**Four-neck lid for laboratory glass reactors**

**Who needs it and why**
- Chemists who run batches in 500 and 1,000 ml reaction vessels. They stir, condense, dose and measure at once, and need to see the contents.
- Openings not in use must be shut securely. The product therefore includes removable closures for the three side openings.

**What it must fit**
- Vessel: DN 100 flat flange, 138 ± 1.5 mm outside, 100 ± 1.5 mm bore. The vessel carries the O-ring, on a 110 mm circle.
- Band clamp: takes a 5.5 mm rim with a back sloping at 20°.
- Centre opening: NS 29/32 socket, upright on the vessel's axis. Existing stirrer shafts need its rim 95 ± 1 mm above the sealing face.
- Side openings: two NS 29/32 sockets and one NS 14/23.
- NS sizes: taper 1:10 on diameter; mouths 29.2 and 14.5 mm; ground lengths 32 and 23 mm.

**Use**
- An 8 mm probe in the small opening hangs straight down, clear of the vessel wall and of a stirrer sweeping 60 mm.
- Any side opening can be opened while the others and the stirrer are in use.
- Closures open and shut without tools, with no more than 30 N at any finger.
- Complete with closures: 550 g at most.

**Loads and environment**
- Full vacuum inside.
- Closures stay seated and tight through a passing surge of 0.3 bar. No lasting overpressure.
- Runs from −50 to 230 °C with solvents and acids.
- Cleaned by hand, by machine and in an autoclave at 121 °C.

**Business**
- 2,000 a year.
- Middle-priced laboratory ware: cost matters, but not ahead of safety under vacuum.
- Processes and suppliers are open.

## Design

**What the vacuum and the surge ask for**

Two pressures size this lid, and they act in opposite directions. Full vacuum pushes the lid on to its O-ring with 0.1 N/mm² × π/4 × 110² = 950 N, and draws each large closure into its socket with 0.1 × π/4 × 29.2² = 67 N. A 0.3 bar surge pushes a large closure out with 20 N and the small one with 5 N. So the body must stand outside pressure, and the closures need holding down.

Solvents, acids, 230 °C and a clear view leave borosilicate 3.3 for everything that touches the contents. Stainless steel would hide them and suffer in some acids. I work to about 7 N/mm² of lasting tension in the glass.

A flat top is the simplest body. At 5 mm thick over the 100 mm bore its bending stress is about 1.24 × 0.1 × (50/5)² = 12 N/mm², which is too much. A dished head of the same wall carries the load mostly as compression: 0.1 × 130/(2 × 5) = 1.3 N/mm² for a 130 mm crown radius. I take the dish, with a 14 mm knuckle down to a short wall of 110 mm outside diameter. Its top is about 40 mm above the sealing face, so the centre neck makes up the rest of the 95 mm. The necks disturb the crown's stress, so their roots are blended by 4 mm outside (1.5 mm at the centre neck) and 3 mm inside.

The flange follows its neighbours: 138 mm outside, 5.5 mm rim, 20° back. Its face is ground flat, with no groove, because the vessel holds the O-ring.

**Four necks on a 110 mm body**

The large side necks root about 37 mm from the axis. Standing upright there, their 36 mm lips would leave less than 2 mm to the centre lip, with no room for fingers or a retainer. I lean them outward by 15°, which puts their mouths 50.5 mm out and leaves 15 mm between lips. The price is that their axes run back toward the stirrer, to 28 mm from the centre at flange level. Long stems therefore belong in the small neck.

That neck stands upright, 40 mm from the axis and at right angles to the large pair. An 8 mm probe then occupies radii of 36 to 44 mm, between the stirrer's 30 mm and the wall's 50 mm.

Below each ground socket the tube opens out again, to a 29 mm bore under the 26 mm small end of an NS 29/32. The grinding cone can pass through. The large socket's wall is thinnest just under the lip, at 16 − 14.2 = 1.8 mm.

**Closing a neck, and keeping it closed**

The closures are ground glass stoppers with the same 1:10 taper. They centre themselves, seal with a film of grease, and add no other material to the wetted side. Solid ones would weigh about 94 g each in the large size. Hollow with a 2 mm wall they weigh about 32 g. Solid stoppers throughout would add some 130 g and take the complete lid over 550 g. The hexagonal head, 38 mm across flats, gives fingers a grip for breaking the taper loose. At 34 mm, tall glass after full vacuum would take 33 N at each finger, against the 30 N allowed.

The taper locks by friction, but that grip depends on grease and on how hard somebody pushed. I won't trust it alone against 20 N. Wire springs need glass hooks fused to every neck and stopper. A one-piece snap clip spans a fixed distance and can't be tightened. I choose a two-piece ratchet clamp. An upper yoke sits on a ground shoulder on the stopper, a lower yoke hooks under the socket's lip, and two toothed posts join them. Both collars are open, so they spring on from the side: a 28.8 mm mouth over a 32 mm socket, and 19.2 mm over a 25.4 mm waist.

The teeth are 1 mm high with a 45° ramp and a 0.5 mm land, at a 2 mm pitch. That is far too coarse to set a force. The lower collar's back is therefore cut down to a bow, 4.5 × 2.8 mm, which bears under the lip on three pads. The last click bends it, with the wings, by 0.7 mm. I estimate 26 N on the cone, or 26/0.7 = 37 N/mm. The small clamp gives about 18 N from 0.5 mm.

The working teeth and the catches are undercut by 15°, so a pull draws them together. Release is a squeeze on the post ends, which stand 12 mm beyond the catches. About 6 N at 22 mm from the root of a 6 × 2.3 mm post gives 132/5.3 = 25 N/mm², against a yield of about 65 for acetal. The last four teeth slope both ways, so a clamp opened by two teeth doesn't latch again as the stopper is drawn.

With its wings in line with the centre, a large clamp's inner wing clears the centre socket by only about 1 mm, and no finger reaches the inner post. The clamp turns on its neck, so the user gives it a quarter turn before opening it. That takes about 4.4 N at the wing. The stopper's wide head leaves only 13.5 mm of each upper wing free beside its flats, so the finger dishes lie 25 mm from the neck's axis.

**Flame, grinding wheel and mould**

At 2,000 a year the lid is lathe work. A press mould can't release leaning necks with undercut lips. Heavy tube is tooled to the flange and dome, the four sockets are fused on while the body is hot, and the piece is annealed, then ground at the sockets and face. This asks for even walls, round corners and flame room between the necks.

The stoppers are blown from tube in a split mould, shut, annealed and ground. Cone and shoulder are ground in one setting, because the shoulder's 1 mm height above the socket decides where the clamp's teeth land.

The yokes are injection moulded in acetal, which is stiff and springy enough for posts and bow. PEEK would survive the hot runs but lose its preload in them, and it doesn't suit a middle-priced product. The upper yokes need two side slides for the teeth. The lower ones have windows, catches and pads open along the pull, so a plain two-plate tool will do. Ribs replace lumps, and the outer walls have 1° of draft. The O-ring, vessel, band clamp and stirrer guide are bought separately by the user.

Assembly follows the axes. Seat the three stoppers, push each lower yoke on to its posts, slide each clamp on from outside, pinch it shut, then test under vacuum behind a shield.

**Check against the brief**

- Flange, sockets and centre height: met as drawn, at 138, 100 and 95 mm, with NS tapers.
- Probe clearance: met, 6 mm to the stirrer and 6 mm to the wall.
- Opening one neck while others are in use: met, provided the large clamps are turned a quarter. They stay that way if the centre socket carries a clip.
- Finger force: the last click takes 26 + 9 = 35 N over two wing pairs, so about 18 N each, and about 25 N with glass 0.4 mm tall. The pinch is met by estimate. Twisting a large stopper free after full vacuum is harder. With greased friction of 0.15 it takes (67 + 26)/0.2 × 0.15 × 13.8 = 960 N·mm, or 25 N at each finger across the 38 mm head. With glass 0.4 mm tall it takes 1,120 N·mm, or 1,120/38 = 29.5 N. That doesn't show the 30 N to be met, as the friction is a guess: at 0.2 it would be 31 N. The large head must be made wider, and the twist is to be tested on tall glass after full vacuum. Dry joints and springing the collars on are to be tested.
- Mass: met, about 463 g against 550 g.
- Full vacuum: not shown yet. The plain crown carries only 1.3 N/mm², but the neck roots govern. Their tension is to be worked out against the 7 N/mm², then proved by test.
- Surge: met by estimate on both sizes with new clamps and glass of nominal height, 26 N against 20 and 18 N against 5; the preload is to be tested. Acetal left shut for months may lose half, and the large clamp's 13 N then misses the 20 N unless the taper grips. Short glass misses it too. Small glass 0.4 mm short leaves 18 × 0.1/0.5 = 4 N against 5. Large glass 0.4 mm short leaves about 11 N, and in time half of that. With some 10 N of taper grip the total falls below 20 N, so the joint may leak briefly. The teeth still keep the stopper from leaving.
- Temperature: met by the glass. Missed by the clamps, which bear 90 °C lastingly and come off for hotter runs, leaving the stoppers unclamped.
- Cleaning: the glass goes in the autoclave with its stoppers out, so that they can't seize. The clamps are wiped, so they miss the machine and autoclave targets.
- Cost: not costed. Glass, tools and the new clamps are to be priced at 2,000 a year before release.

There is no relief device, so a heated vessel needs one neck vented. The instructions must say so before release. A small post forced right on to the glass can just reach yield. It takes over twice the release force, but the point stays open: the clamp needs a stop that ends the squeeze short of yield, and the model has none yet.

Next come two changes that the model that follows doesn't have yet, and that hold up its release.

Make the clamps of stainless spring steel, which can stay on at 230 °C and bears washer and autoclave. Their shape has to be worked out anew, with a stop that ends the squeeze short of yield, to keep over 20 N on large glass 0.4 mm short, over 5 N on small glass as short, and at most 26 + 15 = 41 N on tall, and they will be dearer and heavier.

Widen the large stopper's head from 38 to 42 mm across flats. Twisting tall glass free at a friction of 0.2 then takes about 1,190/42 = 28 N at each finger.

design.py (build123d, millimetres) builds the pieces and their assembly, and ends with product, the parts list, where each made piece names the folder of its shop programs. Its other words: bodies: what moves as one, the first standing still; order: each copy with the way it comes from, and how far; show: about six seconds of the product at work; yearly: how many are made in a year; spec: the ratings, loads, sizes and flows of such a product.

FILE: design.py
"""Four-neck glass reactor lid, DN 100, with three hollow stoppers and three ratchet joint clamps."""
from math import asin, cos, degrees, hypot, pi, radians, sin, tan
from types import SimpleNamespace as Sizes

from build123d import *


# Lid
FLANGE_D, BORE_D = 138, 100  # DN 100 flat flange
FLANGE_EDGE, FLANGE_BACK = 5.5, 20  # thickness of the rim, slope of the back
FACE_R, BACK_R = 1.5, 2.5  # edges of the ground face and of the back
WALL = 5
WALL_TOP, KNUCKLE_R, CROWN_R = 19, 14, 130  # dished head
LID_HEIGHT = 95
SIDE_X, SIDE_Z, LEAN = 50.5, 83.5, 15  # mouths of the leaning necks
FRONT_Y, FRONT_Z = -40, 74.5  # mouth of the small neck
ROOT_R = (4, 4, 4, 1.5)  # blends at the roots of the necks: left, right, front, centre
ROOT_INSIDE_R = (3, 3, 3, 3)

# Sockets and stoppers; heights run from the socket's mouth
TAPER = 1 / 10  # NS ground joints, on the diameter
LARGE = Sizes(mouth=29.2, ground=32,  # NS 29/32
              lip_d=36, lip_h=7, socket_d=32, tube_d=34,
              shoulder=1, waist_d=25.4, head_z=14, head_h=12.5, head_af=38,
              glass=2)  # the stopper's wall
SMALL = Sizes(mouth=14.5, ground=23,  # NS 14/23
              lip_d=21.5, lip_h=6.5, socket_d=18, tube_d=20,
              shoulder=1, waist_d=11, head_z=9.5, head_h=8.5, head_af=18,
              glass=1.4)
TUBE_WALL, FLARE = 2.5, 3  # the tube under each socket, and the length over which it widens
STEP_R, RIM_R, HEAD_R, END_R = 0.5, 1, 1, 2.5  # lips and shoulders, socket rims, stopper heads, stopper ends
SHOULDER_R = 0.2  # edge between a stopper's ground cone and its ground shoulder
LEAD_IN = 0.5  # at the sockets' mouths, the posts' ends and the windows

# Clamps; x runs along the wings, and the collars open to -y. A wing narrows from width to tip beyond its knee;
# jaw is half the collar's opening, slope is where the ribs begin and end their fall to the plate, and back is the collar's width behind the glass.
# The lower collar's back is cut down to a bow, the clamp's spring: shut, it is bent by the preload and keeps the cone pressed home.
LARGE_CLAMP = Sizes(joint=LARGE, width=21, tip=11, knee=22, plate=3.5, collar=2.2, post_x=19, post_l=24, dish_x=25, dish_d=10,
                    upper=Sizes(span=65, high=7.5, jaw=9.6, slope=(14, 21.5), back=2.2),
                    lower=Sizes(span=64, high=7, jaw=14.4, slope=(20, 24.5), back=4.5),
                    bow=2.8, preload=0.7)
SMALL_CLAMP = Sizes(joint=SMALL, width=14, tip=9, knee=13.5, plate=3, collar=1.8, post_x=13, post_l=23, dish_x=15.5, dish_d=7,
                    upper=Sizes(span=45, high=5, jaw=5, slope=(7.5, 12), back=1.8),
                    lower=Sizes(span=45, high=4.8, jaw=7.5, slope=(10.5, 13.5), back=2.5),
                    bow=3.2, preload=0.5)
POST_T, POST_W, POST_R = 2.3, 6, 1  # behind the teeth, across, and the blend at the root
PITCH, TOOTH, LAND = 2, 1, 0.5  # ratchet teeth, ramped at 45 degrees below
TEETH = range(-4, 6)  # counted down the post from the one that lies under the catch
HOOK = 15  # working teeth and catches are undercut, so that a pull draws them together
GULLET_R = 0.3
CATCH = 0.7  # overlap of catch and tooth
FLEX_ROOM, PLAY = 1.2, 0.3  # behind and beside each post in its window
COLLAR_PLAY = 0.4  # on the diameter of the unground glass
SEAT_W, RIDGE = 1.2, 0.5  # the ridge with which an upper yoke bears on the stopper's shoulder, clear of the socket's rim
PAD_L, STOP = 2, 0.2  # a lower yoke's pads, and the height of the two that end the bow's travel
DISH = 0.3  # depth of the finger dishes
DRAFT, POST_DRAFT, HOLLOW_DRAFT = 1, 1.5, 5
EDGE_R, JAW_R, WING_R = 0.5, 0.9, 2

CENTRE = Pos(0, 0, LID_HEIGHT)
LEFT = Pos(-SIDE_X, 0, SIDE_Z) * Rot(0, -LEAN, 0)
RIGHT = Pos(SIDE_X, 0, SIDE_Z) * Rot(0, LEAN, 0)
FRONT = Pos(0, FRONT_Y, FRONT_Z)
NECKS = [(LEFT, LARGE, 60), (RIGHT, LARGE, 60), (FRONT, SMALL, 52), (CENTRE, LARGE, 62)]  # mouth, joint, length down into the room


def turned(profile):
    """A solid of revolution: (r, z) is a corner, (r, z, R) a rounded one, (r, z, rm, zm) ends an arc through (rm, zm)."""
    points = [(0, profile[0][1]), *profile, (0, profile[-1][1])]
    with BuildPart() as solid:
        with BuildSketch(Plane.XZ) as section:
            with BuildLine():
                for a, b in zip(points, points[1:] + points[:1]):
                    if len(b) == 4:
                        ThreePointArc(a[:2], b[2:], b[:2])
                    elif a[:2] != b[:2]:
                        Line(a[:2], b[:2])
            make_face()
            for r, z, radius in (p for p in profile if len(p) == 3):
                fillet(section.vertices().sort_by_distance((r, z, 0))[0], radius)
        revolve(axis=Axis.Z)
    return solid.part


def dome(inset):
    """Top of the wall, knuckle and crown, inset from the outside."""
    hub, knuckle, crown = BORE_D / 2 + WALL - KNUCKLE_R, KNUCKLE_R - inset, CROWN_R - inset
    turn = asin(hub / (CROWN_R - KNUCKLE_R))
    centre, half = WALL_TOP - hub / tan(turn), (radians(90) + turn) / 2
    return [(hub + knuckle, WALL_TOP),
            (crown * sin(turn), centre + crown * cos(turn), hub + knuckle * sin(half), WALL_TOP + knuckle * cos(half)),
            (0, centre + crown, crown * sin(turn / 2), centre + crown * cos(turn / 2))]


def body_outside(stock=0):
    root = BORE_D / 2 + WALL
    back = (FLANGE_D / 2 - root) * tan(radians(FLANGE_BACK))
    return [(0, -stock), (FLANGE_D / 2, -stock, FACE_R), (FLANGE_D / 2, FLANGE_EDGE, BACK_R), (root, FLANGE_EDGE + back, WALL), *dome(0)]


def body_inside():
    return [(BORE_D / 2 + 2, -1), (BORE_D / 2, 1, FACE_R), *dome(WALL)]


def cone_r(j, z):
    return (j.mouth + TAPER * z) / 2


def neck_outside(j, length):
    return [(j.tube_d / 2, -length), (j.tube_d / 2, -j.ground - FLARE, FLARE), (j.socket_d / 2, -j.ground, FLARE),
            (j.socket_d / 2, -j.lip_h, STEP_R), (j.lip_d / 2, -j.lip_h, STEP_R), (j.lip_d / 2, 0, RIM_R), (0, 0)]


def neck_inside(j, length, stock=0):
    bore = j.tube_d / 2 - TUBE_WALL
    return [(bore, -length - 3), (bore, -j.ground - FLARE, FLARE), (cone_r(j, -j.ground) - stock, -j.ground),
            (cone_r(j, -LEAD_IN) - stock, -LEAD_IN), (j.mouth / 2 + 2 * LEAD_IN - stock, LEAD_IN)]


def necked(body, neck, blends):
    """A body of revolution with the four necks blended into it: the lid's outside, or its room."""
    crown, tubes = turned(body), [at * turned(neck(j, length)) for at, j, length in NECKS]
    with BuildPart() as part:
        add(crown)
        for tube, blend in zip(tubes, blends):
            before = part.part
            add(tube)
            fillet(new_edges(before, tube, combined=part.part), blend)
    return part.part


def make_lid():
    outside, room = necked(body_outside(), neck_outside, ROOT_R), necked(body_inside(), neck_inside, ROOT_INSIDE_R)
    with BuildPart() as lid:
        add(outside)
        add(room, mode=Mode.SUBTRACT)
    return lid.part


def stopper_form(j, inset=0, stock=0):
    """A stopper's outside, or its hollow if inset by the wall; the origin lies in the socket's mouth."""
    end, top, under = -j.ground - 1 + inset, j.shoulder + stock - inset, j.head_z + inset
    waist, out, blend = j.waist_d / 2 - inset, stock - inset, STEP_R + inset
    shank = turned([(0, end), (cone_r(j, end) + out, end, END_R - inset), (cone_r(j, top) + out, top, STEP_R if out else SHOULDER_R),
                    (waist, top + inset / 2, blend), (waist, under, blend), (waist + blend + 0.2, under), (waist, under + 1)])
    with BuildPart() as form:
        with BuildSketch(Plane.XY.offset(under)):
            RegularPolygon(j.head_af / 2 - inset, 6, major_radius=False, rotation=30)
        extrude(amount=j.head_h - 2 * inset)
        fillet(form.edges(), STEP_R if inset else HEAD_R)
        add(shank)
    return form.part


def stopper(j):
    outside, hollow = stopper_form(j), stopper_form(j, j.glass)
    with BuildPart() as part:
        add(outside)
        add(hollow, mode=Mode.SUBTRACT)
    return part.part


def yoke(c, y, glass_d, hollow_r=0, bow=None):
    """An open, springy collar with two ribbed wings, its flat side on z = 0."""
    bore, side, floor = (glass_d + COLLAR_PLAY) / 2, c.width / 2, c.plate + 0.6 * hollow_r
    with BuildPart() as hollow:  # between the ribs
        with BuildSketch(Plane.YZ):
            with Locations((0, floor)):
                Trapezoid(c.width - 2 * c.collar, y.high, 90 + HOLLOW_DRAFT, align=(Align.CENTER, Align.MIN))
        extrude(amount=y.span, both=True)
        with Locations((0, 0, floor)):
            foot = max(bore + c.collar + 0.2, hypot(y.jaw + c.collar, side - c.collar))
            Cone(foot, foot - y.high * tan(radians(HOLLOW_DRAFT)), y.high, align=(Align.CENTER, Align.CENTER, Align.MIN), mode=Mode.SUBTRACT)
        fillet([e for e in hollow.edges() if abs(e.center().X) < y.span / 2 and e.center().Z < floor + y.high - 0.1], JAW_R)
    with BuildPart() as part:
        with BuildSketch() as plan:
            Circle(bore + y.back)  # the collar's back
            Rectangle(y.span, y.span, align=(Align.CENTER, Align.MIN), mode=Mode.INTERSECT)
            wing = [(c.knee, -side), (y.span / 2, -c.tip / 2), (y.span / 2, c.tip / 2), (c.knee, side)]
            Polygon(*wing, *[(-u, -v) for u, v in wing], align=None)
            Circle(bore, mode=Mode.SUBTRACT)
            Rectangle(2 * y.jaw, c.width, align=(Align.CENTER, Align.MAX), mode=Mode.SUBTRACT)
            fillet([v for v in plan.vertices() if v.Y < 0 and abs(v.X) < y.jaw + 0.01], JAW_R)
            fillet([v for v in plan.vertices() if v.Y > side - 0.01 or abs(v.X) > c.knee - 0.01], WING_R)
        extrude(amount=y.high)
        draft(part.faces().filter_by(Axis.Z, reverse=True), Plane.XY, DRAFT)
        with BuildSketch(Plane.XZ) as slope:  # the ribs run down to the finger pads
            Polygon((0, y.high), (y.slope[0], y.high), (y.slope[1], c.plate), (y.span, c.plate), (y.span, 2 * y.high), (0, 2 * y.high), align=None)
            fillet(slope.vertices().filter_by_position(Axis.X, *y.slope), WING_R)
            mirror(about=Plane.YZ)
        extrude(amount=y.span, both=True, mode=Mode.SUBTRACT)
        if bow:
            with BuildSketch(Plane.XZ) as dip:  # the collar's back is cut down to a bow
                foot, crest = bore - EDGE_R - 0.7 * (y.high - bow), bore - EDGE_R
                Polygon((0, bow), (foot, bow), (crest, y.high), (crest + 1, y.high), (crest + 1, 2 * y.high), (0, 2 * y.high), align=None)
                fillet(dip.vertices().filter_by_position(Axis.X, foot - 0.1, crest + 0.1), JAW_R)
                mirror(about=Plane.YZ)
            extrude(amount=-y.span, mode=Mode.SUBTRACT)
        top = [f for f in part.faces() if f.normal_at().Z > 0.5]
        fillet([e for f in top for e in f.edges() if sum(e in g.edges() for g in top) == 1], EDGE_R)
        fillet(part.faces().sort_by(Axis.Z)[0].edges(), EDGE_R)
        before = part.part
        add(hollow.part, mode=Mode.SUBTRACT)
        if hollow_r:
            fillet([e for e in new_edges(before, hollow.part, combined=part.part) if e.center().Z > floor + 0.01], hollow_r)
    return part.part


def flat_side(part):
    return part.faces().filter_by(Plane.XY).sort_by(SortBy.AREA)[-1]


def seat(glass_d, high, start, arc):
    """A ridge along a collar's bore, on its flat side; start and arc are degrees from the middle of the opening."""
    inner, lean = (glass_d + COLLAR_PLAY) / 2 + 0.1, high * tan(radians(HOLLOW_DRAFT))
    with BuildPart() as ridge:
        with BuildSketch(Plane.XZ.rotated((0, 0, start - 90))):
            Polygon((inner, EDGE_R), (inner + lean / 2, -high), (inner + SEAT_W, -high), (inner + SEAT_W + lean, EDGE_R), align=None)
        revolve(axis=Axis.Z, revolution_arc=arc)
    return ridge.part


def jaw_angle(y, glass_d):
    """From the middle of a collar's opening to where its bore begins, past the jaw's rounded corner."""
    bore = (glass_d + COLLAR_PLAY) / 2
    return degrees(asin(y.jaw / bore) + JAW_R / 2 / bore)


def catch_depth(c):
    """From the posts' roots to the catches, with the clamp shut."""
    return c.joint.shoulder + c.joint.lip_h + RIDGE + c.plate


def post_back(c, depth):
    return c.post_x + depth * tan(radians(POST_DRAFT))


def tooth_tip(c):
    return c.post_x + POST_T + TOOTH


def posts(c):
    """The two toothed posts. The teeth are hooked down to one past the catch; the last four slope both ways,
    so that a clamp that is released by one tooth stays released, and its posts can be drawn out."""
    root, tip, hook, vee = c.post_x + POST_T, tooth_tip(c), tan(radians(HOOK)), (PITCH - LAND) / 2
    working, teeth = CATCH * hook - catch_depth(c), []
    for k in TEETH:
        z = working - k * PITCH
        gullet = [(root, z + PITCH - LAND - TOOTH), (root, z - TOOTH * hook)] if k <= 1 else [(tip - vee, z + vee)]
        teeth += [*gullet, (tip, z), (tip, z - LAND)]
    with BuildPart() as part:
        with BuildSketch(Plane.XZ) as side:
            Polygon((c.post_x, 0), (root, 0), *teeth[1:], (root, z - LAND - TOOTH), (root, -c.post_l), (post_back(c, c.post_l), -c.post_l), align=None)
            fillet([v for v in side.vertices() if root - 0.01 < v.X < tip - 0.01 and -c.post_l < v.Y < 0], GULLET_R)
        extrude(amount=POST_W / 2, both=True)
        chamfer(part.faces().sort_by(Axis.Z)[0].edges(), LEAD_IN)
        mirror(about=Plane.YZ)
    return part.part


def upper_yoke(c):
    waist = c.joint.waist_d
    body, bars, start = yoke(c, c.upper, waist, EDGE_R), posts(c), jaw_angle(c.upper, waist)
    ridge = seat(waist, RIDGE, start, 360 - 2 * start)
    with BuildPart() as part:
        add([body, bars])
        fillet([e for post in flat_side(part).inner_wires() for e in post.edges()], POST_R)
        add(ridge)
        with BuildSketch(Plane.XY.offset(c.plate - DISH)):  # finger dishes
            with Locations((-c.dish_x, 0), (c.dish_x, 0)):
                Circle(c.dish_d / 2 - DISH)
        extrude(amount=3 * DISH, taper=-45, mode=Mode.SUBTRACT)
    return part.part


def windows(c):
    """The posts' ways through a lower yoke, each with a ramp that ends in the catch."""
    back, nose, wall = c.post_x - FLEX_ROOM, tooth_tip(c) - CATCH, tooth_tip(c) + PLAY
    with BuildPart() as part:
        with BuildSketch(Plane.XZ):
            Polygon((back, 0), (wall, 0), (wall, c.plate - LAND - CATCH - PLAY), (nose, c.plate - LAND),
                    (nose, c.lower.high), (back, c.lower.high), align=None)
        extrude(amount=POST_W / 2 + PLAY, both=True)
        draft([f for f in part.faces() if abs(f.normal_at().Z) < 0.01], Plane.XY.offset(c.plate), DRAFT)
        mirror(about=Plane.YZ)
    return part.part


def lower_yoke(c):
    """It bears under the lip on three pads, at its jaws and in the middle of its bow, so that the posts' pull bends the bow.
    It is drawn as moulded, with the pads into the lip by the preload."""
    socket = c.joint.socket_d
    body, ways = yoke(c, c.lower, socket, bow=c.bow), windows(c)
    start, arc = jaw_angle(c.lower, socket), degrees(2 * PAD_L / socket)
    pads = [seat(socket, c.preload, at, arc) for at in (start, 180 - arc / 2, 360 - start - arc)]
    stops = [seat(socket, STOP, at - arc / 2, arc) for at in (90, 270)]
    nose, wall, hook = tooth_tip(c) - CATCH, tooth_tip(c) + PLAY, tan(radians(HOOK))
    with BuildPart() as part:
        add(body)
        add(ways, mode=Mode.SUBTRACT)
        chamfer([e for mouth in flat_side(part).inner_wires() for e in mouth.edges().filter_by(Axis.X)], LEAD_IN)
        add(pads + stops)
        with BuildSketch(Plane.XZ):  # the catches' hooked faces
            Polygon((nose - 1, c.plate + hook), (wall, c.plate - (wall - nose) * hook), (wall + 1, c.plate + hook), align=None)
            mirror(about=Plane.YZ)
        extrude(amount=POST_W / 2 + 2 * PLAY, both=True, mode=Mode.SUBTRACT)
    return part.part


def make_large_stopper():
    return stopper(LARGE)


def make_small_stopper():
    return stopper(SMALL)


def make_large_upper_yoke():
    return upper_yoke(LARGE_CLAMP)


def make_small_upper_yoke():
    return upper_yoke(SMALL_CLAMP)


def make_large_lower_yoke():
    return lower_yoke(LARGE_CLAMP)


def make_small_lower_yoke():
    return lower_yoke(SMALL_CLAMP)


def on_shoulder(j):
    return Pos(0, 0, j.shoulder + RIDGE)


def under_lip(j):
    return Pos(0, 0, -j.lip_h) * Rot(0, 180, 0)


if __name__ == "__main__":
    large_stopper, large_upper, large_lower = make_large_stopper(), make_large_upper_yoke(), make_large_lower_yoke()
    assembly = Compound(children=[
        Location() * make_lid(),  # Lid-1
        *[at * large_stopper for at in (LEFT, RIGHT)],  # Large stopper
        *[at * on_shoulder(LARGE) * large_upper for at in (LEFT, RIGHT)],  # Large upper yoke
        *[at * under_lip(LARGE) * large_lower for at in (LEFT, RIGHT)],  # Large lower yoke
        FRONT * make_small_stopper(),  # Small stopper-1
        FRONT * on_shoulder(SMALL) * make_small_upper_yoke(),  # Small upper yoke-1
        FRONT * under_lip(SMALL) * make_small_lower_yoke(),  # Small lower yoke-1
    ])


def point(at, x=0, y=0, z=0):
    return [round(v, 3) for v in (at * Pos(x, y, z)).position]


def way(at, x=0, y=0, z=0):
    return [round(v, 6) for v in (at * Pos(x, y, z)).position - at.position]


def port(name, at, c, size, n, swing, clip_at, preload_n, squeeze_n, clicks_n):
    """One stoppered neck. The clamp is turned by swing, so that both posts and wings stand free of the centre neck; one squeeze of the posts
    lets it spring open by a tooth. The stopper then twists free and draws the posts out of the lower yoke.
    Turned by clip_at, the collars face the centre neck, and the opened clamp is pushed on or pulled off sideways as one."""
    j, axis, word = c.joint, way(at, z=1), size.lower()
    plug, upper, lower = (f"{size} {piece}-{n}" for piece in ("stopper", "upper yoke", "lower yoke"))
    sides, turn, twist, lift = {f"{name} post a": -1, f"{name} post b": 1}, f"{name} turn", f"{name} twist", f"{name} lift"
    bend, stroke = round(degrees((CATCH + SPARE) / catch_depth(c)), 1), j.ground + 5
    head, line, squeezed = point(at, z=j.head_z + j.head_h / 2), {"at": point(at), "axis": axis}, dict.fromkeys(sides, bend)
    pinch_n = preload_n + clicks_n[0]
    wedge_n = pinch_n / (TAPER / 2 + FRICTION)
    twist_nmm, finger_x = round(wedge_n * FRICTION * cone_r(j, -j.ground / 2)), c.lower.span / 2 - 5
    turn_n = round(preload_n * FRICTION * (j.waist_d + j.lip_d) / 2 / finger_x, 1)
    opened = TEETH[-1] * PITCH + 2
    clicks = [[k * PITCH + z, force] for k in range(TEETH[-1], 0, -1) for z, force in ((1.4, 0.3), (0.7, clicks_n[k]), (0, 0.3))]
    run_off = [[k * PITCH + z, force] for k in range(2, TEETH[-1] + 1) for z, force in ((-0.9, 0.3), (-0.2, clicks_n[k]), (0.5, 0.3))]
    on_plug = {"grip": plug, "at": head, "hold": "Lid-1", "by": [[plug, "Lid-1"], "grease"], "source": "worked"}
    return Sizes(
        bodies={f"{name} stopper": [plug], f"{name} upper": [upper], f"{name} lower": [lower]},
        joins=[[upper, plug, "snap"], [lower, "Lid-1", "snap"]],  # each collar springs on sideways, and then turns on its glass
        limbs=[{"name": post, "of": upper, "box": [[s * c.post_x - 4, -POST_W, -c.post_l - 1], [s * c.post_x + 4, POST_W, -POST_R]],
                "at": point(at * on_shoulder(j), s * (c.post_x + POST_T / 2)), "axis": [0, s, 0], "range": [0, bend]} for post, s in sides.items()],
        joints=[{"name": turn, "type": "hinge", "on": "lid", "moves": f"{name} lower", **line},  # when freed it also slides down its neck
                {"name": twist, "type": "hinge", "on": f"{name} upper", "moves": f"{name} stopper", **line},
                {"name": lift, "type": "slide", "on": f"{name} lower", "moves": f"{name} upper", **line, "range": [0, stroke],
                 "after": {turn: swing, **squeezed}, "comes_out": True, "holds_by": "hand"}],
        stops=[{"joint": lift, "at": 0, "between": [plug, "Lid-1"]}],
        order=[{"put": [plug], "from": axis, "travel": stroke},
               {"group": f"{name} clamp", "steps": [{"put": [upper]}, {"put": [lower], "from": [-v for v in axis], "travel": c.post_l}]},
               {"put": [f"@{name} clamp"], "from": way(at * Rot(0, 0, clip_at), y=1), "travel": 35,
                "turn": {**line, "angle": clip_at}}],  # it goes on one tooth open and is then pinched shut
        moves=[{turn: swing, twist: -swing}, squeezed, {twist: 60 - swing}, {lift: opened}, {lift: stroke, **dict.fromkeys(sides, 0)}],
        flow={"of": "air", "in": point(at, z=-j.ground - 2 * FLARE), "out": point(at, j.waist_d / 2 + 1, -j.waist_d / 2 - 1, 2),
              "open": {lift: stroke}, "shut": {lift: 0}},
        surge={"on": plug, "newtons": round(SURGE_BAR / 10 * pi * j.mouth ** 2 / 4), "way": axis, "at": head},
        acts=[{"act": f"turn the {word} clamp clear of the centre neck", "joint": turn, "from": 0, "to": swing, "grip": lower, "hold": "Lid-1",
               "at": point(at * under_lip(j), finger_x, 0, c.plate / 2), "by": [[lower, "Lid-1"], [upper, plug], "the bow's preload"],
               "curve": [[0, 0], [2, turn_n], [swing, turn_n]], "source": "worked"},
              {"act": f"squeeze the {word} clamp's posts", "joint": f"{name} post a", "from": 0, "to": bend, "grip": upper, "hold": "Lid-1",
               "at": point(at * on_shoulder(j), -tooth_tip(c), 0, 2 - c.post_l), "by": [f"{name} post a"],
               "curve": [[0, 0], [bend, squeeze_n]], "source": "worked"},
              {"act": f"twist the {word} stopper free", "joint": twist, "from": 0, "to": 60, **on_plug,
               "curve": [[0, 0], [2, twist_nmm], [10, twist_nmm // 6], [60, twist_nmm // 8]]},
              {"act": "ground joint", "joint": lift, "from": 0, "to": stroke, **on_plug,
               "curve": [[0, 0], [0.1, round(wedge_n * (FRICTION - TAPER / 2), 1)], [1, 0.3], *run_off, [stroke, 0.3]]},
              {"act": f"seat the {word} stopper", "joint": lift, "from": stroke, "to": 0, **on_plug, "source": "usual",
               "curve": [[stroke, -0.3], [1, -0.3], [0, SEAT_N]]},  # the lower yoke lies down its neck, out of the posts' way
              {"act": f"pinch the {word} clamp shut", "joint": lift, "from": opened, "to": 0, "grip": upper, "hold": lower,
               "at": point(at * on_shoulder(j), -c.dish_x, 0, c.plate), "by": [[upper, lower], *sides, "the bow's preload"],
               "curve": [[opened, 0], *clicks, [0, pinch_n]], "source": "worked"}])


SPARE = 0.1  # by which a squeezed post clears its catch
SURGE_BAR = 0.3  # a passing surge against the stoppers; the lid is not rated for overpressure
FRICTION = 0.15  # greased ground glass
SEAT_N = 15  # by hand on a stopper
# Of the shut clamp on its cone; on one post; on both wing pairs at each tooth, from the working one to the last
LARGE_FORCES = {"preload_n": 26, "squeeze_n": 6, "clicks_n": (9, 8, 6, 5, 4, 4)}
SMALL_FORCES = {"preload_n": 18, "squeeze_n": 6, "clicks_n": (12, 11, 9, 8, 6, 5)}
PORTS = [port("front", FRONT, SMALL_CLAMP, "Small", 1, swing=0, clip_at=180, **SMALL_FORCES),
         port("left", LEFT, LARGE_CLAMP, "Large", 1, swing=90, clip_at=90, **LARGE_FORCES),
         port("right", RIGHT, LARGE_CLAMP, "Large", 2, swing=-90, clip_at=-90, **LARGE_FORCES)]
OPENING = [{joint: to for p in PORTS for joint, to in p.moves[k].items()} for k in range(5)]  # turn, squeeze, twist, unhook, lift
POSES = [dict.fromkeys((joint for move in OPENING for joint in move), 0)]
for move in OPENING:
    POSES.append(POSES[-1] | move)
GLASS = {"material": "borosilicate glass 3.3", "finish": "clear"}
BLUE = {"material": "acetal (POM)", "finish": "#4a7cb8 plastic"}

product = {
    "name": "Four-neck glass reactor lid DN 100",
    "yearly": 2000,
    "pieces": {name: {"folder": name.lower().replace(" ", "_"), **(BLUE if "yoke" in name else GLASS)} for name in (
        "Lid", "Large stopper", "Small stopper", "Large upper yoke", "Large lower yoke", "Small upper yoke", "Small lower yoke")},
    "bodies": {"lid": ["Lid-1"], **{body: copies for p in PORTS for body, copies in p.bodies.items()}},
    **{key: [item for p in PORTS for item in getattr(p, key)] for key in ("joins", "limbs", "joints", "stops")},
    "order": [{"put": ["Lid-1"]}, *[step for p in PORTS for step in p.order]],
    "show": [{"move": pose, "seconds": 0.6} for pose in POSES[1:] + POSES[-2::-1]],
    "spec": {
        "size": [None, FLANGE_D, None], "grams": 463,
        "mates": [["Lid-1", "NS 29/32 socket"], ["Lid-1", "NS 14/23 socket"], ["Large stopper-1", "NS 29/32 cone"], ["Small stopper-1", "NS 14/23 cone"]],
        "wetted": ["Lid-1", "Large stopper-1", "Large stopper-2", "Small stopper-1"],
        "meets": ["water", "ethanol", "solvents", "acid", "autoclave"], "range_c": [-50, 230],  # for the glass; the clamps bear 90 C and come off for more
        "flows": [{"of": "air", "in": [0, 0, 1], "out": point(CENTRE, z=-1), "bore": 25}, *[p.flow for p in PORTS]],
        "loads": [{"in": "Lid-1", "bar": -1}, *[p.surge for p in PORTS]],
        "acts": [{"act": "lift", "mate": "DN 100 reaction vessel", "grip": "Lid-1", "at": [0, -FLANGE_D / 2, FLANGE_EDGE / 2],
                  "by": ["weight"], "curve": [[0, 0], [1, 4.5], [50, 4.5]], "source": "worked"},
                 {"act": "ground joint", "mate": "NS 29/32 cone", "hold": "Lid-1", "at": point(CENTRE),
                  "by": ["grease"], "curve": [[0, 0], [LARGE.ground - 1, 1], [LARGE.ground, SEAT_N]], "source": "usual"},
                 *PORTS[1].acts, *[act for act in PORTS[0].acts if not act["act"].startswith(("turn", "seat"))]],
    },
}
